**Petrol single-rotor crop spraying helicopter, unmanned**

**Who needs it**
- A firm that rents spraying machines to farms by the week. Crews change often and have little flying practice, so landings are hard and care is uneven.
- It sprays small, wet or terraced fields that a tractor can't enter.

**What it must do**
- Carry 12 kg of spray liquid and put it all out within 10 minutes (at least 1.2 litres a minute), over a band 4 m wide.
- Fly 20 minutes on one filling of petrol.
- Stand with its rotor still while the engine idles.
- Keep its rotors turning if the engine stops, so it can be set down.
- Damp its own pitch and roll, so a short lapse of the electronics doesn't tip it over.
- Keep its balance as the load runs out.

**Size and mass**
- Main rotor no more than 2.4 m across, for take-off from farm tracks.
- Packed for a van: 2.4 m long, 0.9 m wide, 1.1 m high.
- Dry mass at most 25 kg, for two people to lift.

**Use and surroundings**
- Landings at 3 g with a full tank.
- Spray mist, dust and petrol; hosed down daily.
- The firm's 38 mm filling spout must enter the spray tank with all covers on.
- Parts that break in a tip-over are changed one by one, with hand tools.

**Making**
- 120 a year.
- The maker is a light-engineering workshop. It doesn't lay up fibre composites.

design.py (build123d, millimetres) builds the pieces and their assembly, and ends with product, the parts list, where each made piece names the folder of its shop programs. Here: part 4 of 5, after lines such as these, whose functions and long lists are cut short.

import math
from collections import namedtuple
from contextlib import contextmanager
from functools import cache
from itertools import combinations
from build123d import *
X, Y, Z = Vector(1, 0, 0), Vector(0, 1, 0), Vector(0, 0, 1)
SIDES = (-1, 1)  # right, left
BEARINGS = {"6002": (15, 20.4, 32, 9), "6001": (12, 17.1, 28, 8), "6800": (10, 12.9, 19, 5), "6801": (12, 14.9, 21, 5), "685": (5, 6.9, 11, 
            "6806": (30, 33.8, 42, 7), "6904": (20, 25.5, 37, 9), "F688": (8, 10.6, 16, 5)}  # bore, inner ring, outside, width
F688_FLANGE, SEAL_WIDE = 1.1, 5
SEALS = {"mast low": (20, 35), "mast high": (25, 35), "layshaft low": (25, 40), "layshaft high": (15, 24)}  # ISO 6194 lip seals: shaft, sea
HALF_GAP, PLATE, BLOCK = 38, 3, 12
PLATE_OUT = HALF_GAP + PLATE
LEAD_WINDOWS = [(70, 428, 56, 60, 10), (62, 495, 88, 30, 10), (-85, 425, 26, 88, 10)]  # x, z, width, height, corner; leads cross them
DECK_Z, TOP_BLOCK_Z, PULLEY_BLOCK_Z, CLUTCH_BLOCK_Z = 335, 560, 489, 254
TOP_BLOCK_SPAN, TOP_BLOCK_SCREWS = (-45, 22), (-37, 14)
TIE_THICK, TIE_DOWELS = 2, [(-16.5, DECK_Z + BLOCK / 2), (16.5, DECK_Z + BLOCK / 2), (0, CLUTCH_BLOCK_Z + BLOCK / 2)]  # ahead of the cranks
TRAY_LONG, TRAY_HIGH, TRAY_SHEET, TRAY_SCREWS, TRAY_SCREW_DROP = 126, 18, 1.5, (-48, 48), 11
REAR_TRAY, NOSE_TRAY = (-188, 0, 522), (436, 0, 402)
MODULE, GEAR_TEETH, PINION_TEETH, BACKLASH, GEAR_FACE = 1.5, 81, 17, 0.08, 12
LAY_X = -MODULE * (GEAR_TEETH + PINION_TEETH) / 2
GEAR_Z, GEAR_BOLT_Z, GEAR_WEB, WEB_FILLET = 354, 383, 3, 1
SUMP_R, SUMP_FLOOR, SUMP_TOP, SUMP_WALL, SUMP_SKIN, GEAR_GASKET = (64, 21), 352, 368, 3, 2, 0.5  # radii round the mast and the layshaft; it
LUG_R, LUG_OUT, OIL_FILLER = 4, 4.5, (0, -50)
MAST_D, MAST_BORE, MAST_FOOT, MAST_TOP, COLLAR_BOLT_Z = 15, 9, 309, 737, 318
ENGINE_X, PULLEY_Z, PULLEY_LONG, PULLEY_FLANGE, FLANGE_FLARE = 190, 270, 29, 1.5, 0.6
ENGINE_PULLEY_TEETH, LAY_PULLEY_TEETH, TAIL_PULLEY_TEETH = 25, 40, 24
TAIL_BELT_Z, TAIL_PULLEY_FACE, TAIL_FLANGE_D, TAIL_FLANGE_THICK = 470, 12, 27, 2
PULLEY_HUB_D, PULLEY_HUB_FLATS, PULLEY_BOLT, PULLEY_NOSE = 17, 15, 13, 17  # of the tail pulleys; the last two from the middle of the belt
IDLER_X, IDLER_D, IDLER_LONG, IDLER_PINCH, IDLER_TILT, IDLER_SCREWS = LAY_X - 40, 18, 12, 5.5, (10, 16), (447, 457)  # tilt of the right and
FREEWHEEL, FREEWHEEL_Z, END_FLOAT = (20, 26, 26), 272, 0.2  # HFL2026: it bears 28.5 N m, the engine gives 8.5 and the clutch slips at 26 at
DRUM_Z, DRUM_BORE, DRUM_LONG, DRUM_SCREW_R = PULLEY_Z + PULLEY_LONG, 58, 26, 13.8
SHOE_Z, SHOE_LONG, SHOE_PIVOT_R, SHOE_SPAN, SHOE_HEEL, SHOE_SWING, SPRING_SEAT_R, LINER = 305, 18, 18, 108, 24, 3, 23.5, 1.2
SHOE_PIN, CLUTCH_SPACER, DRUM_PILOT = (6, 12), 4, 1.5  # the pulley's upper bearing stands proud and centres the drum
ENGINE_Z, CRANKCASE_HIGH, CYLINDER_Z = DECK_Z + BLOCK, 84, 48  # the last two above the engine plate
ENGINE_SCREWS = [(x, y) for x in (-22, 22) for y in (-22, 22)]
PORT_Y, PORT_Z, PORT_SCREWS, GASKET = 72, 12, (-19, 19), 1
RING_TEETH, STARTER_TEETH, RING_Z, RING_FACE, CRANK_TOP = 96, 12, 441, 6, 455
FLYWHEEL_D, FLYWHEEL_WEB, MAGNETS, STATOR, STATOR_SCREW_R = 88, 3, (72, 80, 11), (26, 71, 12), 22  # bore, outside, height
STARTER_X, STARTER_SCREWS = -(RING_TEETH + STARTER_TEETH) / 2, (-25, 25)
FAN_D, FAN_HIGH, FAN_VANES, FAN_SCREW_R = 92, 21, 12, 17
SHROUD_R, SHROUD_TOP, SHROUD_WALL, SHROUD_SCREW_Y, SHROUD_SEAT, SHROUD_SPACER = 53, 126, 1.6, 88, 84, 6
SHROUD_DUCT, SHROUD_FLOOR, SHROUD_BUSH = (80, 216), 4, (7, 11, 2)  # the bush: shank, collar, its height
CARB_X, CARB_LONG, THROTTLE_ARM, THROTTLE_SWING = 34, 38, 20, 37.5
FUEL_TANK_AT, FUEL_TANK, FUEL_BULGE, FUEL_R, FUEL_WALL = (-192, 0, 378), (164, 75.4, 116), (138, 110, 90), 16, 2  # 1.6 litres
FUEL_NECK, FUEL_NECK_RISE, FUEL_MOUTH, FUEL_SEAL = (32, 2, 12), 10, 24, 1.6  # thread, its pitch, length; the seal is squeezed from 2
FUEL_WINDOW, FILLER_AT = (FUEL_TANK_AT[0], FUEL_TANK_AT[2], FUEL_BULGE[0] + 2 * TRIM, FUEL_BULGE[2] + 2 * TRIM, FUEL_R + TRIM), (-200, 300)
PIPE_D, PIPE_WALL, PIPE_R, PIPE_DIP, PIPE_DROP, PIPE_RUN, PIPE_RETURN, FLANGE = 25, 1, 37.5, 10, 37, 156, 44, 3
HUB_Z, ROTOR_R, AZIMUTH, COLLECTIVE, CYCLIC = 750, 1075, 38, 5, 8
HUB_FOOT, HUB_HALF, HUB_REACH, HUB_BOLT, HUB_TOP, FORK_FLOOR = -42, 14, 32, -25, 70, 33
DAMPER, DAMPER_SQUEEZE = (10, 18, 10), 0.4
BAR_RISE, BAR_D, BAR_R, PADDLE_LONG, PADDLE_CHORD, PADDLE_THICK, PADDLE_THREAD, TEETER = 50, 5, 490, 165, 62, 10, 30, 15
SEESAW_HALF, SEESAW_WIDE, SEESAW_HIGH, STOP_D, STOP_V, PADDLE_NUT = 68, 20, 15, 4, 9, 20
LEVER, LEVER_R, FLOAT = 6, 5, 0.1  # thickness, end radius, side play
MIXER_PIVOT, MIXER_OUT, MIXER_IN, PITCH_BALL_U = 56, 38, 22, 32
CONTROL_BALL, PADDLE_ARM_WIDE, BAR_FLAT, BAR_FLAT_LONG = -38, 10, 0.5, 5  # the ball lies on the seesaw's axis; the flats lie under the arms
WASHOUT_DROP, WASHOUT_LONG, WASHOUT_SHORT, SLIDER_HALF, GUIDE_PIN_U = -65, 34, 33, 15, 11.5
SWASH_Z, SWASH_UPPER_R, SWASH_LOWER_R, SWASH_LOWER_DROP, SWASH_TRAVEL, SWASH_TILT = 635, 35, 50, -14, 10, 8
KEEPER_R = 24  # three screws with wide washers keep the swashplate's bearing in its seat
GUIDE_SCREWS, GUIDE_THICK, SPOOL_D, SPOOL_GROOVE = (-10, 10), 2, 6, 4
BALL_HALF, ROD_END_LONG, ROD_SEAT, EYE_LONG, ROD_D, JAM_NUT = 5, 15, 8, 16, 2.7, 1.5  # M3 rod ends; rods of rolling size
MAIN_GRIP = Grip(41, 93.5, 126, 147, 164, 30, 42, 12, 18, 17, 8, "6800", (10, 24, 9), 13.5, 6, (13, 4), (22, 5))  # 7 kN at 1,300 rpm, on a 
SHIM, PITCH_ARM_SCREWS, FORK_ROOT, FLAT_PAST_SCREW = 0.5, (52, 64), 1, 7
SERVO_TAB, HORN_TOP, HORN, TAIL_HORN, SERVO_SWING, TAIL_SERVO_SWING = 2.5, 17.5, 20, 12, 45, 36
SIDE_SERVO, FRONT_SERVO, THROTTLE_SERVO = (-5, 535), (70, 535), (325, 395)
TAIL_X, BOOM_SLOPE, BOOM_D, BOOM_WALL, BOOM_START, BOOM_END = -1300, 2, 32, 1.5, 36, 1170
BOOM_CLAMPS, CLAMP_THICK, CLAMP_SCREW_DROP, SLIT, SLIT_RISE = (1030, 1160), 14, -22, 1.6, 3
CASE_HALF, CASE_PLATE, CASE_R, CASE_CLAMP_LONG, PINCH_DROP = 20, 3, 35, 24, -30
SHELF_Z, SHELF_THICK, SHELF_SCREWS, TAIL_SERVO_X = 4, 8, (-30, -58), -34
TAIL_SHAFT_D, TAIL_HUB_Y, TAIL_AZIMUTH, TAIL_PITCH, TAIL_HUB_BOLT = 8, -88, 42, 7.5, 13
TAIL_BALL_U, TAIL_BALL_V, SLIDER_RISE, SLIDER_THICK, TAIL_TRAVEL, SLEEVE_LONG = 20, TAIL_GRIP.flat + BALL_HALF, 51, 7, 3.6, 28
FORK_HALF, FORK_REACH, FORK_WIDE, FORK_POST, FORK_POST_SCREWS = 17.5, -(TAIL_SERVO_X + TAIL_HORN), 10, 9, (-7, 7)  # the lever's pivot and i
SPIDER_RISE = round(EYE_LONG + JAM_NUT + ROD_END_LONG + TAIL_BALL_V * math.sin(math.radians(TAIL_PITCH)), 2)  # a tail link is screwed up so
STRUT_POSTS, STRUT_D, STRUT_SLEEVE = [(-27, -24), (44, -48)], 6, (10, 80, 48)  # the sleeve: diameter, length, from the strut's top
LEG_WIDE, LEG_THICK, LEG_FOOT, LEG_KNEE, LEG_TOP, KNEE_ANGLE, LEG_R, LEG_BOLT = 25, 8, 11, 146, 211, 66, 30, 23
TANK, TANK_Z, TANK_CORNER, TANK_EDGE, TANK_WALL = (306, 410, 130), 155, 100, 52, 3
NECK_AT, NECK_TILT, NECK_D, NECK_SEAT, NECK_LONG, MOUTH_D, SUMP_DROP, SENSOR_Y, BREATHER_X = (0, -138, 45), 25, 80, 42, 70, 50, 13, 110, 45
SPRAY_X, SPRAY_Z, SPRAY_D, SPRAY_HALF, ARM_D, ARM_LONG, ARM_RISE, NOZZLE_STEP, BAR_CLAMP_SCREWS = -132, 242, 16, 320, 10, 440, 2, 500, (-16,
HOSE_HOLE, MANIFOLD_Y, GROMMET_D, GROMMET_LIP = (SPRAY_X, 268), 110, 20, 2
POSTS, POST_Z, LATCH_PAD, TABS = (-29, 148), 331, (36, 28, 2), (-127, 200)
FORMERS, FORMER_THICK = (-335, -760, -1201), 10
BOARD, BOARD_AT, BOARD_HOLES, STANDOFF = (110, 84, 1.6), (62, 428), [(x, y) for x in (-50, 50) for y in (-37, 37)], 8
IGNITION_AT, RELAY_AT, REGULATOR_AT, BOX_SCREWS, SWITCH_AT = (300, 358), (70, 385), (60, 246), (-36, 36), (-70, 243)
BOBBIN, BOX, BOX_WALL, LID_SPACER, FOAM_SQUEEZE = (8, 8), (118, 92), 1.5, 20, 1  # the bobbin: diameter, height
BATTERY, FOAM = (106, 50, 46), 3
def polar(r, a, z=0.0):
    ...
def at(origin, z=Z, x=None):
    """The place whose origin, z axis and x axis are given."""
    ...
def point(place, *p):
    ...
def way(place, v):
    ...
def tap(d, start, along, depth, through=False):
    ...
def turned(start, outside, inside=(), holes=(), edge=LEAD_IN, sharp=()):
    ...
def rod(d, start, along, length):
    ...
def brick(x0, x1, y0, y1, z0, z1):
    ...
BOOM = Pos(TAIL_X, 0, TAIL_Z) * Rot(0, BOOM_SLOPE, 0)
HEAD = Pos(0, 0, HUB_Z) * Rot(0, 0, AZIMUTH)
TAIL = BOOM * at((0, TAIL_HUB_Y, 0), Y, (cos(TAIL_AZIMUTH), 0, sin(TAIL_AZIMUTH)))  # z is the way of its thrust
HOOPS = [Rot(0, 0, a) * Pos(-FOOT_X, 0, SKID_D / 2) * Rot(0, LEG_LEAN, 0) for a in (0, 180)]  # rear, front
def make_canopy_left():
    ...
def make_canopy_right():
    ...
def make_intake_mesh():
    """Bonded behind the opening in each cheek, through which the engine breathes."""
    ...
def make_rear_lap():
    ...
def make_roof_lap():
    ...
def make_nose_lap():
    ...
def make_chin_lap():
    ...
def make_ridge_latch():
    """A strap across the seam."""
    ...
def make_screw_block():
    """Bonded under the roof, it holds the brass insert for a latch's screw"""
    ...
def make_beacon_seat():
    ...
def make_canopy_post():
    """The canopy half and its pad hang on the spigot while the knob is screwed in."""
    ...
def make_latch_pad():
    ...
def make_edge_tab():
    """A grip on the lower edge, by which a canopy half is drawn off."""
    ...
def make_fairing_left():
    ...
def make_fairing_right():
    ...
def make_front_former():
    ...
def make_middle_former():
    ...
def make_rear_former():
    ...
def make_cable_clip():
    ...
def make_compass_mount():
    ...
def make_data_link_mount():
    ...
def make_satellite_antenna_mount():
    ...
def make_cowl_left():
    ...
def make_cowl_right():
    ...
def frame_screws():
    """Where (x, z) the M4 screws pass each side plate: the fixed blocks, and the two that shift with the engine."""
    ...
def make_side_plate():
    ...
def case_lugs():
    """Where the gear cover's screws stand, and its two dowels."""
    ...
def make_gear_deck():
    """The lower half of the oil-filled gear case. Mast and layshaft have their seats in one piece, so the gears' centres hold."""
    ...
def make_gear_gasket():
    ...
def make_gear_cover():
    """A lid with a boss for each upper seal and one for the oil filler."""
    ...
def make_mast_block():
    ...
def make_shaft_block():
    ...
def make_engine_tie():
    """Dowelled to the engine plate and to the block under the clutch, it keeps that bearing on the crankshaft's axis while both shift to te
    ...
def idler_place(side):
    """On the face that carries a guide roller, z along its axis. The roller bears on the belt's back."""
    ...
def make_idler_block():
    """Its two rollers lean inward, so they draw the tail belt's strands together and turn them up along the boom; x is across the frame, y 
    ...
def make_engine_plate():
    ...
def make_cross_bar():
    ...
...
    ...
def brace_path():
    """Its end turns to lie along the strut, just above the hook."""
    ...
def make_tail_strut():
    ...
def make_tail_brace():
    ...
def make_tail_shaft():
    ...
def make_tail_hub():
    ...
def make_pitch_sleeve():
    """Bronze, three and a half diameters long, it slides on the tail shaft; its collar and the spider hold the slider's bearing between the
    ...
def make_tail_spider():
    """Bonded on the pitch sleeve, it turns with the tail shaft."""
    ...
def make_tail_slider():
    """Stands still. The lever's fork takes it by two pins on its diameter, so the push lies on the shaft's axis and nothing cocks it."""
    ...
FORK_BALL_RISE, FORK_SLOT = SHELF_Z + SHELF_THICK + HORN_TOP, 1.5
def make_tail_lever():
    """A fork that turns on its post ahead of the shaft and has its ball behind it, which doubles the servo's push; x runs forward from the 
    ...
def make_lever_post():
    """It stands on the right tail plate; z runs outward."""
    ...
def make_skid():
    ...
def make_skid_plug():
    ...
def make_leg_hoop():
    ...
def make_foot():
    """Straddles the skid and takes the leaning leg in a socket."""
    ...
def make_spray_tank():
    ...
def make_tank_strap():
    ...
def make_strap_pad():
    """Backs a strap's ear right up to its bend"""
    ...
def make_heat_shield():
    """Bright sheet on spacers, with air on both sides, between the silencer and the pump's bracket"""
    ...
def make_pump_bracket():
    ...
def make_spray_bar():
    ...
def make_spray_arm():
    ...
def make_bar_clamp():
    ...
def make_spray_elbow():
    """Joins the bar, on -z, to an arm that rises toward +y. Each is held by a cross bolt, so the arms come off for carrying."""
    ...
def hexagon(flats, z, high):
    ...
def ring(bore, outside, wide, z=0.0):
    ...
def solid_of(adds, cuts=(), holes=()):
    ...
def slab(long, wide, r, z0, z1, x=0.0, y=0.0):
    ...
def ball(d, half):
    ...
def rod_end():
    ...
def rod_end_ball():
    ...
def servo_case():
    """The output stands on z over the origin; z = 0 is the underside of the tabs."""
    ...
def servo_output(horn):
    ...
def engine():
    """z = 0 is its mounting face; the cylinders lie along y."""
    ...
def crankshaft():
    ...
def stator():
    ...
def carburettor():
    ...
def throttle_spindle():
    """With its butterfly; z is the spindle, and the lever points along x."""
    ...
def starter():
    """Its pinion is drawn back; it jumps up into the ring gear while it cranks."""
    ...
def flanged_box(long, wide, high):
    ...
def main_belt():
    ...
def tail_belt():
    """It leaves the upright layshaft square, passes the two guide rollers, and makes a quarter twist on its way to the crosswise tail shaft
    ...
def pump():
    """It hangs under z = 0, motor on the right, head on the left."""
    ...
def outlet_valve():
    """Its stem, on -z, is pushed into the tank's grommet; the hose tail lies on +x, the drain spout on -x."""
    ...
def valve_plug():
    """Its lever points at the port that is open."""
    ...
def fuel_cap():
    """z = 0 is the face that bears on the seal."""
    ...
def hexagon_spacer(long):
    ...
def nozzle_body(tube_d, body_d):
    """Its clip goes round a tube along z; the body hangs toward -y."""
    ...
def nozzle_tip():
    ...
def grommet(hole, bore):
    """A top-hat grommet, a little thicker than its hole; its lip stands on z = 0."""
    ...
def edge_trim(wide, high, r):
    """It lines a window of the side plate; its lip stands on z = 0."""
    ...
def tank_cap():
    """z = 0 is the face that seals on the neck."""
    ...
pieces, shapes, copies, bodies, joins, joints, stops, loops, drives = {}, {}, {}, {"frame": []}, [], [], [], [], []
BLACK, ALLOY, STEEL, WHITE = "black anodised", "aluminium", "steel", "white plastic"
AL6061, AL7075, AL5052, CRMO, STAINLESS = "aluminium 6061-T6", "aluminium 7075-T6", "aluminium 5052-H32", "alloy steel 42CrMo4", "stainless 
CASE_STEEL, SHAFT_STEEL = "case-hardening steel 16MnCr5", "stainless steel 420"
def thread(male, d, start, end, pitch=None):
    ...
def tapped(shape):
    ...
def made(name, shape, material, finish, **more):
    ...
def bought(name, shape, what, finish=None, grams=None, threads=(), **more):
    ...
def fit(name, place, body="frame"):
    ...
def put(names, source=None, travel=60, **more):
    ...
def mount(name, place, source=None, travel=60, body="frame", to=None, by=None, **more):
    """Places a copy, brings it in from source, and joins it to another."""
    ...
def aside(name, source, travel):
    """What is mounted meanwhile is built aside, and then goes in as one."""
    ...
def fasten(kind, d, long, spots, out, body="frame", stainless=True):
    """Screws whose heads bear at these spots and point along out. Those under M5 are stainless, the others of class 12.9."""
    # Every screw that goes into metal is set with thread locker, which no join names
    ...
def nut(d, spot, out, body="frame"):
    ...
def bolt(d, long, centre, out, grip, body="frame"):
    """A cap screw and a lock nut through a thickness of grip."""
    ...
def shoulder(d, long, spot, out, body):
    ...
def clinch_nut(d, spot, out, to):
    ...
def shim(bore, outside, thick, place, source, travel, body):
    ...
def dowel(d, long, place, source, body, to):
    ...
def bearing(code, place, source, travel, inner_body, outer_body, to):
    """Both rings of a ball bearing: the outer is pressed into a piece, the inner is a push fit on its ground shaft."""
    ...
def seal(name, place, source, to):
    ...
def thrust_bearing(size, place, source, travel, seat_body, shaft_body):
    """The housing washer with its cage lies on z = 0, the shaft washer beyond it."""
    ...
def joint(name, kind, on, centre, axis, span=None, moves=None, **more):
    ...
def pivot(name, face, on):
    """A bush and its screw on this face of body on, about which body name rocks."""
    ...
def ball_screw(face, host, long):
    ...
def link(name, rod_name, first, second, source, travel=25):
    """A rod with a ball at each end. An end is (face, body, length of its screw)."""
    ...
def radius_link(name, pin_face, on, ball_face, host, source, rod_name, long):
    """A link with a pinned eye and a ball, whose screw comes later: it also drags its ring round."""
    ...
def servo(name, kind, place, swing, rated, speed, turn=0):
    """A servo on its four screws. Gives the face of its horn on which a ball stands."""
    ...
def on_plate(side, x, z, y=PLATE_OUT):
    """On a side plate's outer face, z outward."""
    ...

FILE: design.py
# ================================================================ The list of pieces
def list_made_pieces():
    for name, shape in (("Canopy left", make_canopy_left()), ("Canopy right", make_canopy_right()), ("Fairing left", make_fairing_left()), ("Fairing right", make_fairing_right())):
        made(name, shape, "ASA", WHITE)
    printed = {WHITE: {"Cowl left": make_cowl_left, "Cowl right": make_cowl_right, "Edge tab": make_edge_tab, "Cable clip": make_cable_clip, "Front former": make_front_former,
                       "Middle former": make_middle_former, "Rear former": make_rear_former, "Compass mount": make_compass_mount, "Data link mount": make_data_link_mount,
                       "Satellite antenna mount": make_satellite_antenna_mount, "Beacon seat": make_beacon_seat, "Screw block": make_screw_block,
                       "Rear lap": make_rear_lap, "Roof lap": make_roof_lap, "Nose lap": make_nose_lap, "Chin lap": make_chin_lap},
               "black plastic": {"Ridge latch": make_ridge_latch, "Fan": make_fan, "Fan shroud": make_fan_shroud, "Foot": make_foot, "Bar clamp": make_bar_clamp, "Spray elbow": make_spray_elbow,
                                 "Skid plug": make_skid_plug, "Battery cradle": make_battery_cradle, "Board box": make_board_box, "Board lid": make_board_lid}}
    for finish, group in printed.items():
        for name, make in group.items():
            made(name, make(), "PA12", finish)
    made("Paddle", make_paddle(), "PA12", "light grey plastic")
    made("Nose latch", make_ridge_latch(), "PA12", WHITE, folder="ridge_latch")
    made("Tail blade", make_tail_blade(), "PA6-GF30", WHITE)
    for name, make, material in (("Main blade", make_main_blade, "spruce"), ("Root plate", make_root_plate, AL7075), ("Nose weight", make_nose_weight, STAINLESS), ("Trim weight", make_trim_weight, STAINLESS)):
        made(name, make(), material, "#e4e6e2 paint")
    for name, make in {"Side plate": make_side_plate, "Gear deck": make_gear_deck, "Mast block": make_mast_block, "Shaft block": make_shaft_block, "Engine plate": make_engine_plate,
                       "Cross bar": make_cross_bar, "Boom clamp": make_boom_clamp, "Swash guide": make_swash_guide, "Boom": make_boom, "Tail clamp": make_tail_clamp, "Tail plate": make_tail_plate,
                       "Servo shelf": make_servo_shelf, "Strut post": make_strut_post, "Skid": make_skid, "Strap pad": make_strap_pad, "Spray bar": make_spray_bar, "Latch pad": make_latch_pad,
                       "Gear cover": make_gear_cover, "Engine tie": make_engine_tie, "Idler block": make_idler_block, "Lever post": make_lever_post}.items():
        made(name, make(), AL6061, BLACK)
    for name, make in {"Tail strut": make_tail_strut, "Tail brace": make_tail_brace}.items():
        made(name, make(), AL6061, "#1c1c1e paint")
    for name, make in {"Canopy post": make_canopy_post, "Spray arm": make_spray_arm, "Clutch shoe": make_clutch_shoe}.items():
        made(name, make(), AL6061, ALLOY)
    for name, make in {"Swash upper ring": make_swash_upper_ring, "Swash lower ring": make_swash_lower_ring, "Washout slider": make_washout_slider, "Washout arm": make_washout_arm,
                       "Mixing lever": make_mixing_lever, "Rotor hub": make_rotor_hub, "Main grip": make_main_grip, "Pitch arm": make_pitch_arm, "Seesaw": make_seesaw, "Paddle arm": make_paddle_arm,
                       "Tail grip": make_tail_grip, "Tail hub": make_tail_hub, "Tail spider": make_tail_spider, "Tail slider": make_tail_slider, "Tail lever": make_tail_lever, "Leg hoop": make_leg_hoop}.items():
        made(name, make(), AL7075, BLACK)
    made("Link eye", eye := make_link_eye(), AL7075, BLACK, threads=tapped(eye))
    for name, make in {"Engine pulley": make_engine_pulley, "Layshaft pulley": make_layshaft_pulley, "Front tail pulley": make_front_tail_pulley, "Rear tail pulley": make_rear_tail_pulley,
                       "Engine flange": make_engine_flange, "Layshaft flange": make_layshaft_flange, "Tail flange": make_tail_flange}.items():
        made(name, make(), AL6061, ALLOY)
    made("Lift collar", make_lift_collar(), AL7075, ALLOY)
    made("Paddle block", nut_block := make_paddle_block(), AL7075, ALLOY, threads=tapped(nut_block))
    made("Mast", make_mast(), SHAFT_STEEL, "blackened steel")
    for name, make in {"Tail shaft": make_tail_shaft, "Seal sleeve": make_seal_sleeve}.items():
        made(name, make(), SHAFT_STEEL, STEEL)
    for name, make in {"Main spindle": make_main_spindle, "Tail spindle": make_tail_spindle, "Clutch drum": make_clutch_drum, "Clutch hub": make_clutch_hub, "Ring gear": make_ring_gear,
                       "Main backing ring": make_main_backing_ring, "Tail backing ring": make_tail_backing_ring, "Main spindle washer": make_main_spindle_washer,
                       "Tail spindle washer": make_tail_spindle_washer}.items():
        made(name, make(), CRMO, STEEL)
    for name, make in {"Main gear": make_main_gear, "Layshaft": make_layshaft}.items():
        made(name, make(), CASE_STEEL, STEEL)
    for name, make in {"Short spacer": make_short_spacer, "Pulley spacer": make_pulley_spacer, "Long spacer": make_long_spacer, "End washer": make_end_washer, "Layshaft washer": make_layshaft_washer,
                       "Grip spacer": make_grip_spacer, "Blade bush": make_blade_bush, "Paddle sleeve": make_paddle_sleeve}.items():
        made(name, make(), "stainless steel 303", STEEL)
    for name, make in {"Pivot bush": make_pivot_bush, "Guide spool": make_guide_spool, "Pitch sleeve": make_pitch_sleeve}.items():
        made(name, make(), "phosphor bronze", "bronze")
    for name, make in {"Clutch liner": make_clutch_liner, "Shroud spacer": make_shroud_spacer, "Shroud bush": make_shroud_bush}.items():
        made(name, make(), "phenolic laminate", "brown plastic")
    for name, make in {"Header": make_header, "Header flange": make_header_flange, "Silencer shell": make_silencer_shell, "Silencer cap": make_silencer_cap,
                       "Silencer outlet cap": make_silencer_outlet_cap, "Tail pipe": make_tail_pipe, "Silencer stay": make_silencer_stay}.items():
        made(name, make(), STAINLESS, "#2a2a2e paint")
    made("Tank strap", make_tank_strap(), STAINLESS, "stainless steel")
    made("Stabiliser bar", make_stabiliser_bar(), STAINLESS, "stainless steel", threads=[thread(True, BAR_D, Z * s * BAR_HALF, Z * s * (BAR_HALF - PADDLE_THREAD - 10)) for s in SIDES])
    for name, long in RODS.items():
        made(name, link_rod(name), STAINLESS, "stainless steel", threads=[thread(True, 3, Z * a, Z * b) for a, b in ((0, ROD_THREAD), (long, long - ROD_THREAD))])
    made("Tray", make_tray(), AL5052, BLACK)
    made("Pump bracket", make_pump_bracket(), AL5052, BLACK)
    made("Heat shield", make_heat_shield(), AL5052, ALLOY)
    made("Intake mesh", make_intake_mesh(), AL5052, "grey paint")
    made("Spray tank", make_spray_tank(), "HDPE", "#efefe8 plastic")
    made("Fuel tank", make_fuel_tank(), "HDPE", "#efefe8 plastic")
    made("Foam pad", make_foam_pad(), "foam", "black foam")
    made("Lid seal", make_lid_seal(), "foam", "black foam")
    made("Gear gasket", make_gear_gasket(), "card", "card")  # oil-proof jointing paper
    made("Power board", make_power_board(), "FR4", "green plastic")

def list_bought_pieces():
    dark = "black plastic"
    for name, shape, grams, finish in (("Engine", engine(), 2000, ALLOY), ("Crankshaft", crankshaft(), 230, STEEL)):
        bought(name, shape, "petrol engine: two-stroke boxer motor 80 cc 5.5 kW, air cooled, with Hall sensor", finish, grams)
    for name, shape, grams in (("Carburettor", carburettor(), 120), ("Throttle spindle", throttle_spindle(), 12)):
        bought(name, shape, "diaphragm carburettor, 16 mm throat", ALLOY, grams)
    bought("Air filter", turned(0, [(40, 37)], [(22, 30), (0, 37)], edge=3), "foam air filter 40 x 37 with clip", dark, 25)
    bought("Starter", starter(), "starter motor 12 V 200 W with inertia pinion", STEEL, 300)
    bought("Garter spring", solid_of([Solid.make_torus(SPRING_SEAT_R + 1.5, 1.5)]), "garter spring 3 x 0.7, 140 long free, 27 N at 157", STEEL, 4)
    bought("Generator stator", stator(), "flywheel generator, three-phase, 150 W from 6,000 rpm", "copper", 150)
    bought("Magnet ring", ring(*MAGNETS), "flywheel generator, three-phase, 150 W from 6,000 rpm", STEEL, 60)
    bought("Regulator", flanged_box(56, 26, 10), "three-phase rectifier and regulator 14.4 V 12 A for LiFePO4, potted", ALLOY, 45)
    bought("Freewheel", ring(FREEWHEEL[0] + 0.02, *FREEWHEEL[1:]), "drawn cup roller clutch with bearings HFL2026", STEEL, 30)
    bought("Oil filler", solid_of([hexagon(10, 0, 4), ring(0, 8, 12), ring(0, 6, 5, -5)]), "oil filler plug M6 with breather and sealing ring", "brass", 5, [thread(True, 6, Z * 0, Z * -5)])
    for name, shape, grams in (("Idler sleeve", ring(5.02, 8, IDLER_LONG), 3), ("Idler wheel", ring(8.04, IDLER_D, IDLER_LONG - 1, 0.5), 7)):
        bought(name, shape, "smooth belt idler 18 x 11 on two sealed ball bearings, bore 5", ALLOY, grams)
    bought("Main belt", main_belt(), "toothed belt HTD 690-5M-25", "black rubber", 65, material="rubber")
    bought("Tail belt", tail_belt(), "toothed belt HTD 3M, 9 wide, made endless to 843 teeth", "black rubber", 55, material="rubber")
    bought("Damper", ring(*DAMPER), "rubber head damper 10 x 18 x 10, 80 Shore A", "black rubber", material="rubber NBR")
    spherical = "self-lubricating polymer spherical bearing EGLM-15, 15 E10 x 26 x 12"  # its bore is made to slide on an h6 shaft
    bought("Swash ball", solid_of([ball(22, 6)], [ring(0, MAST_D + 0.06, 20, -10)]), spherical, "#d8cf9a plastic", 2)
    bought("Swash ball race", solid_of([ring(0, 26, 9, -4.5)], [Solid.make_sphere(11.02)]), spherical, dark, 3)
    bought("Rod end", rod_end(), "ball rod end M3", dark, 1)
    bought("Rod end ball", rod_end_ball(), "ball rod end M3", STEEL, 1.5)
    bought("Insert M3", ring(3, 4, 6, -6), "INSERT M3x6")
    bought("Header wrap", header_wrap(), "woven basalt band 25 x 1.2 (exhaust tape), wound in two layers and tied with wire", "black fabric", 22, material="fabric")
    bought("Exhaust gasket", port_flange(PIPE_D - 2 * PIPE_WALL, GASKET), "the engine's graphite exhaust gasket", "dark grey paint", 2)
    bought("Link stud", ring(0, 3, 12), "threaded stud M3 x 12", STEEL, 0.5, [thread(True, 3, Z * 0, Z * 12)])
    for kind, what, horn, finish in (("Servo", "digital servo 40 x 20, 12 V 2.6 A, 3.5 N m, 0.15 s", HORN, dark), ("Tail servo", "digital tail servo 40 x 20, 12 V 2.5 A, 1.8 N m, 0.08 s", TAIL_HORN, "#1fa0c8 paint")):
        bought(f"{kind} case", servo_case(), what, finish, 62)
        bought(f"{kind} output", servo_output(horn), what, finish, 6)
    d, pitch, long = FUEL_NECK
    neck = turned(-FUEL_WALL, [(FUEL_MOUTH - 0.4, 0.3), (d + 4, 2.5), (d, long)], [(FUEL_MOUTH - 4, long)])
    bought("Fuel neck", neck, "spin-weld tank neck M32 x 2", "#efefe8 plastic", 6, [thread(True, d, Z * long, Z * 3, pitch)], material="HDPE")
    bought("Fuel seal", ring(FUEL_MOUTH - 2, d - 1, 2, -0.2), "flat seal 22 x 31 x 2", "black rubber", material="rubber FKM")
    bought("Fuel cap", fuel_cap(), "fuel tank screw cap M32 x 2 with vent riser, filling tube, weighted felt pick-up and level sender", "black anodised", 24, [thread(False, d, Z * (2.5 - long), Z * 0, pitch)])
    bought("Fuel filler", solid_of([turned(0, [(16, 14), (11, 20)], edge=1), rod(4, (0, 0, 9), Y, 18), ring(0, 5, 10, -10)]), "self-sealing fuel filler valve with M5 stud", "black anodised", 12, [thread(True, 5, Z * 0, Z * -10)])
    bought("Tank pad", solid_of([brick(-90, 90, -4.5, 4.5, -3.5, 6)], [brick(-91, 91, 0.1 - PLATE / 2, PLATE / 2 - 0.1, 0, 7)]), "clip-on rubber edge channel for 3 mm sheet, 180 long", "black rubber", material="rubber EPDM")
    neck = turned(NECK_SEAT - TANK_WALL, [(MOUTH_D - 0.4, NECK_SEAT + 0.3), (NECK_D, NECK_LONG)], [(MOUTH_D - 6, NECK_SEAT + 4), (NECK_D - 8, NECK_LONG)])
    bought("Filler neck", neck, "spin-weld filler neck 80 x 3", "#efefe8 plastic", 38, [thread(True, NECK_D, Z * NECK_LONG, Z * (NECK_LONG - 20), 3)], material="HDPE")
    bought("Tank cap", tank_cap(), "vented tank cap 80 x 3", "#f2dc1e plastic", 55, [thread(False, NECK_D, Z * -20, Z * 0, 3)])
    for name, hole, bore in (("Tank grommet", GROMMET_D, 13.6), ("Hose grommet", GROMMET_D, 16), ("Lead grommet", 12.3, 6)):
        bought(name, grommet(hole, bore), f"top-hat grommet {hole:.0f} x {bore:.0f}", "black rubber", material="rubber EPDM")
    for name, shape, grams in (("Tank outlet", outlet_valve(), 12), ("Outlet plug", valve_plug(), 4)):
        bought(name, shape, "push-in three-way outlet valve 14 with 8 mm hose tail and drain spout", dark, grams)
    bought("Level switch", solid_of([ring(0, 22, 4), ring(0, 14, 8, -8), ring(0, 7, 118, -118), ring(0, 13, 18, -114)]), "push-in reed float switch 14 x 118", dark, 20)
    bought("Breather", solid_of([ring(0, 22, 4), ring(0, 14, 8, -8), turned(0, [(17, 9)], edge=2)]), "push-in membrane breather 14, tight to liquid", dark, 4)
    bought("Pump", pump(), "diaphragm pump 12 V 40 W with pressure switch, 2.5 l/min, 4 bar", dark, 380, [thread(False, 14, (-23, 36, -28), (-13, 36, -28), 1.5)])
    bought("Strainer", solid_of([ring(0, 14, 9, -9), ring(0, 26, 34), ring(0, 9, 48)]), "in-line strainer 80 mesh, M14 x 1.5", dark, 25, [thread(True, 14, Z * 0, Z * -9, 1.5)])
    bought("Manifold", solid_of([ring(0, SPRAY_D + 8, 30, -15), brick(-8, 8, 0, 26, -15, 15), *(rod(6, (x, 19, -25), Z, 50) for x in (-4, 4)), rod(9, (0, 19, 0), -X, 24)], [ring(0, SPRAY_D, 40, -20)]),
           "clip-on hose manifold, one in, four out", dark, 20)
    stem = [thread(True, 12, Y * -50, Y * -58, 1.5)]
    bought("Outer nozzle", nozzle_body(ARM_D, 26), "clip-on nozzle body for 10 mm tube, with anti-drip valve", "#d81434 plastic", 22, stem)
    bought("Inner nozzle", nozzle_body(SPRAY_D, 18), "clip-on nozzle body for 16 mm tube, with anti-drip valve", "dark grey plastic", 20, stem)
    bought("Nozzle tip", nozzle_tip(), "flat fan spray tip 110-01 in its cap, 0.35 l/min", dark, 5, [thread(False, 12, Z * 0, Z * 8, 1.5)])
    bought("Battery", slab(*BATTERY[:2], 4, 0, BATTERY[2]), "LiFePO4 starter battery 12.8 V 3.3 Ah 100 A with protection and thermistor", "dark blue plastic", 440)
    bought("Battery strap", solid_of([brick(-10, 10, -BATTERY[1] / 2 - 1.5, BATTERY[1] / 2 + 1.5, -TRAY_SHEET - 1.5, FOAM + BATTERY[2] + 1.5)], [brick(-11, 11, -BATTERY[1] / 2, BATTERY[1] / 2, -TRAY_SHEET, FOAM + BATTERY[2])]),
           "hook and loop strap 20 x 300", "black fabric", 6, material="fabric")
    bought("Flight controller", slab(68, 44, 4, 0, 18), "flight controller 5 V 3 W with gyros, accelerometers and barometer", "dark grey plastic", 70)
    bought("Receiver", slab(26, 40, 3, 0, 13), "radio receiver 2.4 GHz 5 V", dark, 15)
    bought("Ignition", flanged_box(60, 34, 24), "twin ignition module 7.4 V 1 A, shielded", ALLOY, 150)
    bought("Starter relay", flanged_box(56, 22, 26), "starter relay 12 V 60 A", dark, 55)
    bought("Starter fuse", flanged_box(56, 20, 20), "fuse holder with bolt-down fuse 60 A", dark, 30)
    bought("Body switch", solid_of([ring(0, 12, 8), brick(-13, 13, -7, 7, -18, 0), brick(-8, 8, -0.4, 0.4, -24, -18), ring(0, 4, 24)]), "sealed toggle switch 12 V 20 A", dark, 18, [thread(True, 12, Z * 0, Z * 8, 0.75)])
    bought("Switch nut", solid_of([hexagon(14, 0, 2.5)], [ring(0, 12, 3)]), "panel nut M12 x 0.75", STEEL, 1, [thread(False, 12, Z * 0, Z * 2.5, 0.75)])
    for name, long, grams in (("Board spacer", STANDOFF, 1.5), ("Lid spacer", LID_SPACER, 3.5)):
        bought(name, hexagon_spacer(long), f"hexagon spacer M3 x {long}, male and female", "brass", grams, [thread(True, 3, Z * 0, Z * -5)])
    bobbin = solid_of([ring(0, *BOBBIN), ring(0, 3, 4, -4)], holes=[tap(3, (0, 0, BOBBIN[1]), -Z, 4.5)])
    bought("Bobbin", bobbin, "anti-vibration bobbin 8 x 8, M3 male and female", "black rubber", 1.5, [thread(True, 3, Z * 0, Z * -4)])
    bought("Latch knob", solid_of([turned(0, [(9, 5), (18, 11)], edge=1), ring(0, 4, 12, -12)]), "knurled thumb screw M4 x 12", "stainless steel", 9, [thread(True, 4, Z * 0, Z * -12)])
    bought("Beacon", turned(0, [(44, 15)], edge=3.5), "LED status beacon 5 V 1 W", "dark grey plastic", 20)
    bought("Stub antenna", turned(-25, [(8, -9), (14, -0.1)], edge=1), "stick-on stub antenna 2.4 GHz", dark, 4)
    bought("Strut sleeve", ring(STRUT_D - 0.2, *STRUT_SLEEVE[:2]), "rubber sleeve 6 x 10, cut to 80", "black rubber", material="rubber EPDM")
    bought("Compass", slab(38, 30, 4, 0, 8), "compass module 5 V", "grey plastic", 12)
    bought("Data link", slab(14, 20, 3, -22, 0), "data link radio 5 V 1 W", dark, 10)
    bought("Satellite antenna", solid_of([slab(56, 40, 6, 0, 15), rod(9, (-26, 0, 9), -X, 34)]), "satellite receiver with patch antenna 5 V", dark, 45)


# ================================================================ Assembly, module by module
def end_screw(centre, out, body, piece="End washer"):
    mount(piece, at(centre, out), out, 20, body)
    fasten("cap", 6, 14, [Vector(centre) + out * 3], out, body)


def main_flange_on(name, teeth, foot, body):
    mount(name, foot, -Z, 10, body)
    fasten("button", 3, 6, [point(foot, p) for p in flange_screws(teeth)], -Z, body)


def tail_flange_on(pulley, place, side, body):
    """Pressed on this side of a tail pulley, with its flare toward the belt."""
    face = place * at((0, 0, side * (TAIL_PULLEY_FACE / 2 + TAIL_FLANGE_THICK)), -side * Z)
    mount("Tail flange", face, way(place, side * Z), 20, body, pulley, "press")


def pulley_bolt(place, body):
    bolt(3, 20, point(place, 0, 0, PULLEY_BOLT), way(place, X), PULLEY_HUB_FLATS, body)


def build_gearbox():
    lay, top_of_deck, lid = Pos(LAY_X, 0, 0), DECK_Z + BLOCK, SUMP_TOP + GEAR_GASKET
    mast = Rot(0, 0, AZIMUTH)
    across, (screws, dowels) = way(mast, X), case_lugs()
    gap = (180 - AZIMUTH) * GEAR_TEETH / 360 % 1  # where, in pitches, the line of centres crosses the main gear's teeth
    pinion = lay * Rot(0, 0, (gap + 0.5) * 360 / PINION_TEETH)
    with aside("gearbox", -Y, 130):
        deck = mount("Gear deck", Pos(0, 0, DECK_Z))
        for code, place, body in (("6002", Location(), "mast"), ("6904", lay, "layshaft")):
            bearing(code, place * Pos(0, 0, top_of_deck - BEARINGS[code][3]), Z, 40, body, "frame", deck)
            seal(f"{body} low", place * Pos(0, 0, top_of_deck), Z, deck)
        for p in dowels:
            dowel(3, 10, Pos(p + Z * (SUMP_TOP - 7)), Z, "frame", deck)
        with aside("layshaft", Z, 110):
            shaft = mount("Layshaft", pinion, body="layshaft")
            mount("Seal sleeve", lay * Pos(0, 0, top_of_deck), -Z, 90, "layshaft", shaft, "press")
        mount("Main gear", Pos(0, 0, GEAR_Z) * mast, Z, 40, "mast")
        mount("Gear gasket", Pos(0, 0, SUMP_TOP), Z, 140)
        with aside("gear cover", Z, 140):
            cover = mount("Gear cover", Pos(0, 0, lid))
            for name, place in (("mast high", Location()), ("layshaft high", lay)):
                seal(name, place * at((0, 0, lid + SUMP_SKIN + SEAL_WIDE), -Z), Z, cover)
        fasten("button", 3, 8, [p + Z * (lid + SUMP_SKIN) for p in screws], Z)
        mount("Mast", mast, Z, 100, "mast")
        bolt(5, 35, (0, 0, GEAR_BOLT_Z), across, SEALS["mast high"][0], "mast")
        thrust_bearing((15, 28, 9), at((0, 0, DECK_Z), -Z), -Z, 40, "frame", "mast")
        mount("Lift collar", Pos(0, 0, COLLAR_BOLT_Z) * mast, -Z, 30, "mast")
        bolt(5, 35, (0, 0, COLLAR_BOLT_Z), across, 24, "mast")
        mount("Long spacer", lay * Pos(0, 0, FREEWHEEL_Z + FREEWHEEL[2] + END_FLOAT), -Z, 80, "layshaft")
        with aside("freewheel pulley", -Z, 40):
            pulley = mount("Layshaft pulley", lay * Pos(0, 0, PULLEY_Z), body="freewheel")
            wheel = mount("Freewheel", lay * Pos(0, 0, FREEWHEEL_Z), Z, 40, "freewheel", pulley, "press")
            main_flange_on("Layshaft flange", LAY_PULLEY_TEETH, lay * Pos(0, 0, PULLEY_Z), "freewheel")
        end_screw((LAY_X, 0, FREEWHEEL_Z - END_FLOAT), -Z, "layshaft", "Layshaft washer")
        place = pinion * Pos(0, 0, TAIL_BELT_Z)
        with aside("front tail pulley", Z, 45):
            pulley = mount("Front tail pulley", place, body="layshaft")
            for s in SIDES:
                tail_flange_on(pulley, place, s, "layshaft")
        pulley_bolt(place, "layshaft")
        with aside("mast block", Z, 190):
            bearing("6002", Pos(0, 0, TOP_BLOCK_Z + BLOCK - 9), Z, 20, "mast", "frame", mount("Mast block", Pos(0, 0, TOP_BLOCK_Z)))
    joint("mast", "hinge", "frame", (0, 0, 0), -Z)
    joint("layshaft", "hinge", "frame", (LAY_X, 0, GEAR_Z), Z)
    # The rollers lock on the layshaft while the engine drives, and let the rotors run on when it stops.
    joint("freewheel", "hinge", "layshaft", (LAY_X, 0, FREEWHEEL_Z), Z, holds_by=[wheel, shaft])


def build_engine():
    crank, motor = Pos(ENGINE_X, 0, 0), Pos(ENGINE_X, 0, ENGINE_Z)
    with aside("power unit", -Y, 190):
        mount("Engine plate", crank * Pos(0, 0, DECK_Z))
        unit = put([fit("Engine", motor), fit("Crankshaft", motor, "crankshaft")], Z, 110)
        fasten("button", 5, 20, [(ENGINE_X + x, y, DECK_Z) for x, y in ENGINE_SCREWS], -Z)
        mount("Starter", motor * Pos(STARTER_X, 0, 0), -X, 40)
        fasten("cap", 4, 14, [point(motor, STARTER_X, y, 5) for y in STARTER_SCREWS], Z)
        face = SHOE_Z + SHOE_LONG
        with aside("clutch", -Z, 100):
            mount("Clutch hub", crank * Pos(0, 0, face), body="crankshaft")
            mount("Garter spring", crank * Pos(0, 0, face - 1.5), -Z, 30, "crankshaft")
            for k in range(3):
                name, shoe = f"clutch shoe {k + 1}", at((ENGINE_X, 0, face), -Z, polar(1, 60 + 120 * k))
                mount("Clutch shoe", shoe, -Z, 30, name)
                shoulder(*SHOE_PIN, point(shoe, SHOE_PIVOT_R, 0, SHOE_PIN[1]), -Z, "crankshaft")
                joint(name, "hinge", "crankshaft", point(shoe, SHOE_PIVOT_R, 0, 0), Z, [0, SHOE_SWING], holds_by="load")
        mount("Short spacer", crank * Pos(0, 0, DRUM_Z + DRUM_PILOT), -Z, 60, "crankshaft")
        with aside("drum", -Z, 80):
            pulley = mount("Engine pulley", crank * Pos(0, 0, PULLEY_Z), body="clutch")
            bearing("6801", crank * Pos(0, 0, PULLEY_Z), -Z, 15, "crankshaft", "clutch", pulley)
            main_flange_on("Engine flange", ENGINE_PULLEY_TEETH, crank * Pos(0, 0, PULLEY_Z), "clutch")
            mount("Pulley spacer", crank * Pos(0, 0, PULLEY_Z + 5), Z, 35, "crankshaft")
            bearing("6801", crank * Pos(0, 0, DRUM_Z + DRUM_PILOT - 5), Z, 15, "crankshaft", "clutch", pulley)
            drum = mount("Clutch drum", crank * Pos(0, 0, DRUM_Z), Z, 10, "clutch")
            fasten("button", 3, 8, [point(crank, polar(DRUM_SCREW_R, 90 * k, DRUM_Z + 3)) for k in range(4)], Z, "clutch")
            liner = mount("Clutch liner", crank * Pos(0, 0, DRUM_Z + 3), Z, 35, "clutch", drum, "glue")
        joint("clutch", "hinge", "crankshaft", (ENGINE_X, 0, DRUM_Z), Z, holds_by=["Clutch shoe-1", liner])  # the drum stands still at idle
        mount("Generator stator", motor * Pos(0, 0, CRANKCASE_HIGH), Z, 30)
        fasten("cap", 4, 14, [point(motor, polar(STATOR_SCREW_R, 120 * k, CRANKCASE_HIGH + 7)) for k in range(3)], Z)
        with aside("flywheel", Z, 30):
            wheel = mount("Ring gear", crank * Pos(0, 0, RING_Z), body="crankshaft")
            mount("Magnet ring", crank * Pos(0, 0, RING_Z + RING_FACE - FLYWHEEL_WEB - MAGNETS[2]), -Z, 20, "crankshaft", wheel, "glue")
        end_screw((ENGINE_X, 0, CRANK_TOP), Z, "crankshaft")
        mount("Fan", crank * Pos(0, 0, RING_Z + RING_FACE), Z, 30, "crankshaft")
        fasten("cap", 3, 5, [point(crank, polar(FAN_SCREW_R, 120 * k, RING_Z + RING_FACE + 2)) for k in range(3)], Z, "crankshaft")
        put([fit("Shroud spacer", motor * Pos(0, s * SHROUD_SCREW_Y, SHROUD_SEAT)) for s in SIDES], Z, 10)
        mount("Fan shroud", motor, Z, 90)
        bushes = [motor * Pos(0, s * SHROUD_SCREW_Y, SHROUD_SEAT + SHROUD_SPACER) for s in SIDES]
        put([fit("Shroud bush", place) for place in bushes], Z, 40)
        fasten("cap", 4, 20, [point(place, 0, 0, SHROUD_FLOOR + SHROUD_BUSH[2]) for place in bushes], Z)
        carb = motor * Pos(CARB_X, 0, CYLINDER_Z)
        spindle_place = carb * at((CARB_LONG / 2, 0, 0), -Y, -Z)
        body, _ = put([fit("Carburettor", carb), fit("Throttle spindle", spindle_place, "throttle")], X, 30)
        fasten("cap", 4, 45, [point(carb, CARB_LONG, s * 13, s * 13) for s in SIDES], X)
        mount("Air filter", carb * at((CARB_LONG + 5, 0, 0), X), X, 20, to=body, by="clamp")
    mount("Main belt", Pos(LAY_X, 0, FREEWHEEL_Z + 0.5), in_place="threaded")  # over both shaft ends, before the block closes the way
    mount("Short spacer", crank * Pos(0, 0, PULLEY_Z - CLUTCH_SPACER), -Z, 20, "crankshaft")
    with aside("clutch block", -Z, 20):
        bearing("6001", crank * Pos(0, 0, CLUTCH_BLOCK_Z + BLOCK - 8), Z, 20, "crankshaft", "frame", mount("Shaft block", crank * Pos(0, 0, CLUTCH_BLOCK_Z)))
    end_screw((ENGINE_X, 0, CLUTCH_BLOCK_Z + BLOCK - 8), -Z, "crankshaft")
    joint("crankshaft", "hinge", "frame", (ENGINE_X, 0, ENGINE_Z), Z)
    joint("throttle", "hinge", "frame", spindle_place.position, -Y, [-THROTTLE_SWING, THROTTLE_SWING])
    # 5.5 kW at 9,900 rpm is 5.3 N m; times 7.62, less a tenth for belt and gears
    drives.append({"joint": "mast", "by": unit, "rated": 30, "peak": 36, "speed": 7800})
    return spindle_place * Pos(THROTTLE_ARM, 0, 23.5), "throttle", 14


def side_plate(side):
    plate = mount("Side plate", at((0, PLATE_OUT if side > 0 else -HALF_GAP, 0), -Y, X))
    for name, hole in [("Hose grommet", HOSE_HOLE), ("Lead grommet", SWITCH_AT)][:1 + (side > 0)]:
        mount(name, on_plate(side, *hole), side * Y, 10, to=plate, by="press")
    for x, z, *size in [*LEAD_WINDOWS, FUEL_WINDOW]:
        name = f"Edge trim {size[0]:g}x{size[1]:g}"
        if name not in pieces:
            bought(name, edge_trim(*size), "rubber edge trim for 3 mm sheet, cut to length", "black rubber", material="rubber NBR")
        mount(name, on_plate(side, x, z), side * Y, 10, to=plate, by="glue")
    for x in POSTS:
        mount("Canopy post", on_plate(side, x, POST_Z), side * Y, 20)
        fasten("button", 4, 10, [(x, side * HALF_GAP, POST_Z)], -side * Y)


def tray(centre, source, travel):
    with aside(f"tray {len(copies.get('Tray', ())) + 1}", source, travel):
        sheet = mount("Tray", Pos(centre))
        for x in TRAY_SCREWS:
            for s in SIDES:
                clinch_nut(3, Vector(centre) + (x, s * (HALF_GAP - TRAY_SHEET), -TRAY_SCREW_DROP), -s * Y, sheet)


def build_frame():
    """Everything between the plates is laid on the left plate; the right plate closes it."""
    side_plate(1)
    regulator = at((REGULATOR_AT[0], HALF_GAP, REGULATOR_AT[1]), -Y, X)
    mount("Regulator", regulator, -Y, 20)
    fasten("button", 3, 5, [point(regulator, x, 0, 2) for x in BOX_SCREWS], -Y)
    build_gearbox()
    throttle = build_engine()
    for hoop in HOOPS:
        mount("Cross bar", hoop * Pos(0, 0, LEG_TOP + LEG_THICK / 2), -Y, 90)
    for x in BOOM_CLAMPS:
        mount("Boom clamp", BOOM * at((x, 0, 0), X, Y), -Y, 90)
    with aside("guide rollers", -Y, 90):
        mount("Idler block", at((IDLER_X, 0, TAIL_BELT_Z), X, Y))
        for s, name in zip(SIDES, ("right roller", "left roller")):
            place, up = idler_place(s), way(idler_place(s), Z)
            put([fit("Idler sleeve", place), fit("Idler wheel", place, name)], up, 15)
            shoulder(5, IDLER_LONG, point(place, 0, 0, IDLER_LONG), up, "frame")
            joint(name, "hinge", "frame", place.position, up)
    mount("Tail belt", Location(), in_place="threaded")  # over the layshaft's end, between the rollers and aft through the clamps; the boom is slid over it
    with aside("layshaft block", Z, 20):
        top = at((LAY_X, 0, PULLEY_BLOCK_Z + BLOCK), -Z, X)
        bearing("6001", top * Pos(0, 0, BLOCK - 8), -Z, 20, "layshaft", "frame", mount("Shaft block", top))
    with aside("fuel tank", -Y, 120):
        tank = mount("Fuel tank", Pos(FUEL_TANK_AT))
        neck = Pos(FUEL_TANK_AT) * at((0, -FUEL_BULGE[1] / 2, FUEL_NECK_RISE), -Y, X)
        mount("Fuel neck", neck, -Y, 10, to=tank, by="weld")
        mount("Fuel seal", neck * Pos(0, 0, FUEL_NECK[2]), -Y, 10)
        mount("Fuel cap", neck * Pos(0, 0, FUEL_NECK[2] + FUEL_SEAL), -Y, 20)
    tray(NOSE_TRAY, -Y, 90)
    with aside("right plate", -Y, 130):
        side_plate(-1)
        mount("Body switch", on_plate(-1, *SWITCH_AT, HALF_GAP), Y, 30)
        mount("Switch nut", on_plate(-1, *SWITCH_AT), -Y, 25)
        mount("Fuel filler", on_plate(-1, *FILLER_AT), -Y, 15)
        nut(5, on_plate(-1, *FILLER_AT, HALF_GAP).position, Y)
        front = servo("front servo", "Servo", at((FRONT_SERVO[0], -HALF_GAP, FRONT_SERVO[1]), Y, X), SERVO_SWING, (1.2, 3.5), 400)
        gas = servo("throttle servo", "Servo", at((THROTTLE_SERVO[0], -HALF_GAP, THROTTLE_SERVO[1]), Y, X), THROTTLE_SWING, (1.2, 3.5), 400, turn=-90)
    fixed, (rear, *tied), _ = frame_screws()
    for side in SIDES:
        out = side * Y
        fasten("button", 4, 10, [(x, side * PLATE_OUT, z) for x, z in [*fixed, rear]], out)
        for (x, z), to in zip(TIE_DOWELS, ("Engine plate-1", "Engine plate-1", "Shaft block-1")):
            dowel(4, 12, at((ENGINE_X + x, side * (PLATE_OUT + TIE_THICK - 12), z), out), out, "frame", to)
        mount("Engine tie", at((ENGINE_X, side * PLATE_OUT + TIE_THICK * (side > 0), 0), -Y, X), out, 10)
        fasten("button", 4, 12, [(x, side * (PLATE_OUT + TIE_THICK), z) for x, z in tied], out)
    mount("Oil filler", Pos(*OIL_FILLER, SUMP_TOP + GEAR_GASKET + 5.5), Z, 10)
    link("throttle rod", "Throttle rod", gas, throttle, -Z, 15)
    right, left = (servo(f"{name} servo", "Servo", on_plate(side, *SIDE_SERVO), SERVO_SWING, (1.2, 3.5), 400) for side, name in zip(SIDES, ("right", "left")))
    return front, left, right


def build_swashplate(horns):
    swash = Pos(0, 0, SWASH_Z)
    upper, lower = swash * Rot(0, 0, AZIMUTH), swash * Pos(0, 0, SWASH_LOWER_DROP)
    with aside("swashplate", Z, 130):
        outer = mount("Swash lower ring", lower, body="swash lower")
        dowel(4, 28, lower * at((-27, 0, 0), -X), -X, "swash lower", outer)
        inner, _ = bearing("6806", lower * Pos(0, 0, -2), Z, 15, "swash upper", "swash lower", outer)
        for k in range(3):
            keeper = lower * Pos(polar(KEEPER_R, 120 * k, 5))
            shim(3, 9, 0.8, keeper, Z, 5, "swash lower")
            fasten("button", 3, 6, [point(keeper, 0, 0, 0.8)], Z, "swash lower")
        ring_ = mount("Swash upper ring", upper, Z, 20, "swash upper", inner, "glue")
        _, race = put([fit("Swash ball", swash, "swash lift"), fit("Swash ball race", swash, "swash upper")], Z, 20)
        joins.append([race, ring_, "press"])
    guide, spool = at((TOP_BLOCK_SPAN[0], 0, TOP_BLOCK_Z), -X, -Y), point(lower, TOP_BLOCK_SPAN[0] - GUIDE_THICK / 2, 0, 0)
    with aside("swash guide", -X, 15):
        mount("Swash guide", guide)
        mount("Guide spool", at(spool, X), Z, 32, "guide spool")
    fasten("cap", 3, 8, [point(guide, y, BLOCK / 2, GUIDE_THICK) for y in GUIDE_SCREWS], -X)
    # The servos could drive it further; the controller keeps their mix within this lift and tilt.
    joint("swash lift", "slide", "mast", swash.position, Z, [-SWASH_TRAVEL, SWASH_TRAVEL])
    joint("swash tilt", "ball", "swash lift", swash.position, Z, [-SWASH_TILT, SWASH_TILT], "swash upper")
    joint("swash bearing", "hinge", "swash upper", lower.position, Z, moves="swash lower")
    joint("guide spool", "slide", "swash lower", spool, X, [-3, 3])
    loops.append({"between": ["frame", "guide spool"], "type": "slot", "at": list(spool), "axis": list(X), "along": list(Z)})
    for k, horn in enumerate(horns):
        face = lower * at(polar(SWASH_LOWER_R - BALL_HALF, 120 * k), polar(1, 120 * k))
        link(horn[1] + " rod", "Servo rod", horn, (face, "swash lower", 16), way(face, Z) + way(horn[0], Z), 15)


def build_grip(grip, name, place, hub_body, body, piece):
    """One blade grip on the spindle: two radial bearings, the thrust bearing, and the screw that holds them."""
    bore, between, _, wide = BEARINGS[grip.bearing]
    axis, out, end = place * at((0, 0, 0), X, Y), way(place, X), spindle_half(grip)
    along, reach = (lambda u: axis * Pos(0, 0, u)), grip.end - grip.shoulder + 5
    if grip is MAIN_GRIP:
        mount("Grip spacer", along(HUB_REACH), out, end, hub_body)
    else:
        shim(bore, between - 0.4, SHIM, along(grip.start - SHIM), out, end, hub_body)
    with aside(name, out, end):
        holder = mount(piece, axis, body=body)
        bearing(grip.bearing, along(grip.start), -out, 15, hub_body, body, holder)
        bearing(grip.bearing, along(grip.shoulder - SHIM - wide), out, reach + wide, hub_body, body, holder)
        if grip is MAIN_GRIP:
            mount("Pitch arm", place, way(place, -Y), 10, body)
            fasten("cap", 3, 12, [point(place, u, -grip.flat - 7, 0) for u in PITCH_ARM_SCREWS], way(place, -Y), body)
    rotor = piece.split()[0]
    mount(f"{rotor} backing ring", along(grip.shoulder), out, reach, body)
    thrust_bearing(grip.thrust, along(grip.shoulder + grip.backing[1]), out, reach, body, hub_body)
    mount(f"{rotor} spindle washer", along(end), out, reach, hub_body)
    fasten("cap", grip.screw, 16 if grip is MAIN_GRIP else 10, [along(end + grip.washer[1]).position], out, hub_body, stainless=False)


def main_blade_place(k):
    return HEAD * Rot(0, 0, 180 * k) * Rot(-COLLECTIVE, 0, 0)


def build_head():
    halves = [HEAD * Rot(0, 0, 180 * k) for k in range(2)]
    swash_drop = SWASH_Z - HUB_Z
    lugs = [half * at((SWASH_UPPER_R - BALL_HALF, 0, swash_drop), X) for half in halves]
    joint("washout", "slide", "mast", point(HEAD, 0, 0, WASHOUT_DROP), Z, [-6, 6])
    with aside("washout", Z, 120):
        mount("Washout slider", HEAD * Pos(0, 0, WASHOUT_DROP), body="washout")
        for k, (half, lug) in enumerate(zip(halves, lugs)):
            name, face = f"washout arm {k + 1}", half * at((0, -SLIDER_HALF, WASHOUT_DROP), -Y, X)
            joint(name, "hinge", "washout", point(face, 0, 0, LEVER / 2), way(half, Y))
            with aside(name, way(half, X), 60):
                mount("Washout arm", half * at((0, -SLIDER_HALF - FLOAT - LEVER, WASHOUT_DROP), Y, X), body=name)
                radius_link(f"radius link {k + 1}", half * at((WASHOUT_LONG, -LEVER / 2 - FLOAT, WASHOUT_DROP), Y), name, lug, "swash upper", way(half, Y), "Radius rod", RODS["Radius rod"])
            pivot(name, face, "washout")
    for lug in lugs:
        ball_screw(lug, "swash upper", 16)
    with aside("hub", Z, 70):
        hub = mount("Rotor hub", HEAD, body="mast")
        for half in halves:
            dowel(3, 40, half * at((GUIDE_PIN_U, 0, HUB_FOOT + 8), -Z), -Z, "mast", hub)
            stop = dowel(STOP_D, 32, half * at((-16, -STOP_V, STOP_RISE), X), way(half, X), "mast", hub)
            stops.append({"joint": "seesaw", "at": TEETER if half is halves[0] else -TEETER, "between": ["Seesaw-1", stop]})
            mount("Damper", half * at((HUB_REACH - DAMPER[2], 0, 0), X), way(half, X), 20, "mast", hub, "press")
    bolt(5, 40, point(HEAD, 0, 0, HUB_BOLT), way(HEAD, X), 32, "mast")
    mount("Main spindle", HEAD * at((0, 0, 0), X), way(HEAD, X), 140, "mast")
    for k in range(2):
        build_grip(MAIN_GRIP, f"main grip {k + 1}", main_blade_place(k), "mast", f"blade pitch {k + 1}", "Main grip")
        joint(f"blade pitch {k + 1}", "hinge", "mast", point(halves[k], MAIN_GRIP.start, 0, 0), way(halves[k], -X), [-2 - CYCLIC - COLLECTIVE, 12 + CYCLIC - COLLECTIVE])
    bars = [half * Pos(0, 0, BAR_RISE) for half in halves]
    with aside("seesaw", Z, 40):
        seesaw = mount("Seesaw", bars[0], body="seesaw")
        for bar in bars:
            bearing("685", bar * at((0, 5 - SEESAW_HALF, 0), -Y), way(bar, -Y), 15, "paddle pitch", "seesaw", seesaw)
        mount("Stabiliser bar", bars[0] * at((0, 0, 0), Y, X), way(HEAD, Y), BAR_HALF + 80, "paddle pitch")
    for bar in bars:
        pivot("seesaw", bar * at((SEESAW_WIDE / 2, 0, 0), X), "seesaw")
    for bar in bars:
        out = way(bar, -Y)
        shim(BAR_D, 6.5, SHIM, bar * at((0, -SEESAW_HALF, 0), -Y), out, BAR_HALF, "paddle pitch")
        mount("Paddle arm", bar, out, BAR_HALF, "paddle pitch")
        fasten("set", 4, 6, [point(bar, BAR_D / 2 - BAR_FLAT + 6, -BAR_SCREW, 0)], way(bar, X), "paddle pitch", stainless=False)
    joint("seesaw", "hinge", "mast", bars[0].position, way(HEAD, X), [-TEETER, TEETER])
    joint("paddle pitch", "hinge", "seesaw", bars[0].position, way(HEAD, Y), [-15, 15])
    for k, (half, bar) in enumerate(zip(halves, bars)):
        low = half * at((-WASHOUT_SHORT, -SLIDER_HALF - FLOAT - LEVER, WASHOUT_DROP), -Y)
        high = bar * at((CONTROL_BALL + BALL_HALF, 0, 0), -X)
        link(f"paddle rod {k + 1}", "Paddle rod", (low, f"washout arm {k + 1}", 16), (high, "paddle pitch", 16), way(half, -Y), 25)
    for k, (half, bar) in enumerate(zip(halves, bars)):
        name, face = f"mixer {k + 1}", bar * at((SEESAW_WIDE / 2, -MIXER_PIVOT, 0), X, Y)
        mount("Mixing lever", face * Pos(0, 0, FLOAT), Z, 20, name)
        pivot(name, face, "seesaw")
        joint(name, "hinge", "seesaw", point(face, 0, 0, LEVER / 2), way(face, Z))
        inner, outer = (face * Pos(MIXER_PIVOT - v, 0, FLOAT + LEVER) for v in (MIXER_IN, MIXER_OUT))
        swash = half * at((0, BALL_HALF - SWASH_UPPER_R, swash_drop), -Y)
        link(f"mixer rod {k + 1}", "Mixer rod", (swash, "swash upper", 16), (inner, name, 16), way(half, -Y), 10)
        arm = main_blade_place(k) * at((PITCH_BALL_U, -MIXER_OUT, 0), -X)
        link(f"pitch rod {k + 1}", "Pitch rod", (outer, name, 16), (arm, f"blade pitch {k + 1}", 16), way(half, -Y - 1.5 * Z), 22)
    for k, bar in enumerate(bars):
        root, out = point(bar, 0, PADDLE_LONG - BAR_R, 0), way(bar, -Y)
        mount("Lock nut M5", at(root - out * SHIM, -out), out, PADDLE_THREAD + 10, "paddle pitch")
        with aside(f"paddle {k + 1}", out, PADDLE_THREAD + 5):
            paddle = mount("Paddle", place := at(root, Z, out), body="paddle pitch")
            mount("Paddle block", place * at((PADDLE_NUT, 0, 0), X, Y), Z, 12, "paddle pitch", paddle, "glue")
            mount("Paddle sleeve", place * at((0, 0, 0), X), -out, PADDLE_NUT + 5, "paddle pitch", paddle, "glue")


def tail_blade_place(k):
    return TAIL * Rot(0, 0, 180 * k) * Rot(-TAIL_PITCH, 0, 0)

def build_tail():
    aft, up = way(BOOM, -X), way(BOOM, Z)
    plate_face = lambda side, x, z: BOOM * at((x, side * (CASE_HALF + CASE_PLATE), z), side * Y, X)
    boom = mount("Boom", BOOM * at((BOOM_START, 0, 0), X), aft, BOOM_END + 20)
    for k, x in enumerate(BOOM_CLAMPS):
        fasten("cap", 4, 20, [point(BOOM, x, 24, 12)], up)
        joins.append([f"Boom clamp-{k + 1}", boom, "clamp"])
    for name, x in zip(("Front former", "Middle former", "Rear former"), FORMERS):
        mount(name, Location(), aft, x - TAIL_X + 25, to=boom, by="glue")
    mount("Tail clamp", BOOM * at((BOOM_START, 0, 0), X, Y), aft, 80, to=boom, by="clamp")
    fasten("cap", 4, 20, [point(BOOM, BOOM_START + CASE_CLAMP_LONG / 2, -10, PINCH_DROP)], -Y)
    place = TAIL * Pos(0, 0, -TAIL_HUB_Y) * Rot(0, 0, 90)
    pulley = mount("Rear tail pulley", place, Y, 30, "tail shaft")  # into the belt's loop; the case is built round it
    for s in SIDES:
        tail_flange_on(pulley, place, s, "tail shaft")
    with aside("left tail plate", Y, 15):
        left = mount("Tail plate", BOOM * at((0, CASE_HALF + CASE_PLATE, 0), -Y, X))
        bearing("F688", BOOM * at((0, CASE_HALF - F688_FLANGE, 0), Y), -Y, 10, "tail shaft", "frame", left)
    with aside("servo shelf", -Y, 45):
        mount("Servo shelf", BOOM * Pos(TAIL_SERVO_X, 0, SHELF_Z))
        horn = servo("tail servo", "Tail servo", BOOM * at((TAIL_SERVO_X, 0, SHELF_Z + SHELF_THICK), Z, -X), TAIL_SERVO_SWING, (0.8, 1.8), 750)
    with aside("tail skid", -Y, 45):
        strut = mount("Tail strut", BOOM)
        brace = mount("Tail brace", BOOM, up, 20, to=strut, by="weld")  # TIG
        top, down, *_ = strut_path()
        mount("Strut sleeve", BOOM * at(top + down * STRUT_SLEEVE[2], down), way(BOOM, -down), sum(STRUT_SLEEVE[1:]) + 5, to=strut, by="press")
        for (x, z), rod_, (_, heading, *_) in zip(STRUT_POSTS, (brace, strut), (brace_path(), strut_path())):
            mount("Strut post", BOOM * at((x, 0, z), Y, heading), way(BOOM, -heading), 20, to=rod_, by="glue")
    with aside("right tail plate", -Y, 15):
        right = mount("Tail plate", BOOM * at((0, -CASE_HALF, 0), -Y, X))
        bearing("F688", BOOM * at((0, F688_FLANGE - CASE_HALF, 0), -Y), Y, 10, "tail shaft", "frame", right)
        mount("Lever post", plate_face(-1, FORK_REACH, 0), -Y, 10)
        fasten("button", 3, 10, [point(BOOM, FORK_REACH, -CASE_HALF, z) for z in FORK_POST_SCREWS], Y)
    for side in SIDES:
        fasten("button", 3, 10, [plate_face(side, x, z).position for x, z in case_screws()[:-1]], side * Y)
    mount("Tail shaft", TAIL, -Y, 60, "tail shaft")
    pulley_bolt(place, "tail shaft")
    fork, spider = BOOM * at((0, TAIL_HUB_Y + SLIDER_RISE, 0), -Y, X), TAIL * Pos(0, 0, SPIDER_RISE)
    slider = fork * Pos(0, 0, -SLIDER_THICK / 2)
    with aside("pitch slider", -Y, 60):
        ring_ = mount("Tail slider", slider, body="tail slider")
        bearing("6800", slider * Pos(0, 0, SLIDER_THICK - 5), -Y, 12, "tail spider", "tail slider", ring_)
        sleeve = mount("Pitch sleeve", spider, Y, SLEEVE_LONG + 5, "tail spider")
        mount("Tail spider", spider, -Y, 25, "tail spider", sleeve, "glue")
        mount("Tail lever", fork, -aft, 50, "tail lever")
        for s in SIDES:
            pivot("tail lever", fork * at((0, s * FORK_HALF, 0), s * Y), "tail slider")
    for s in SIDES:
        pivot("tail lever", fork * at((FORK_REACH, s * FORK_HALF, 0), s * Y), "frame")
    joint("tail shaft", "hinge", "frame", BOOM.position, -Y)
    joint("tail slider", "slide", "frame", slider.position, Y, [-TAIL_TRAVEL, TAIL_TRAVEL])
    joint("tail spider", "hinge", "tail slider", slider.position, -Y)
    joint("tail lever", "hinge", "frame", point(fork, FORK_REACH, 0, 0), up)
    loops.append({"between": ["tail lever", "tail slider"], "type": "slot", "at": list(fork.position), "axis": list(up), "along": list(aft)})
    link("tail servo rod", "Tail servo rod", horn, (fork * at((-FORK_REACH, FORK_BALL_RISE, 0), Y), "tail lever", 16), up, 15)
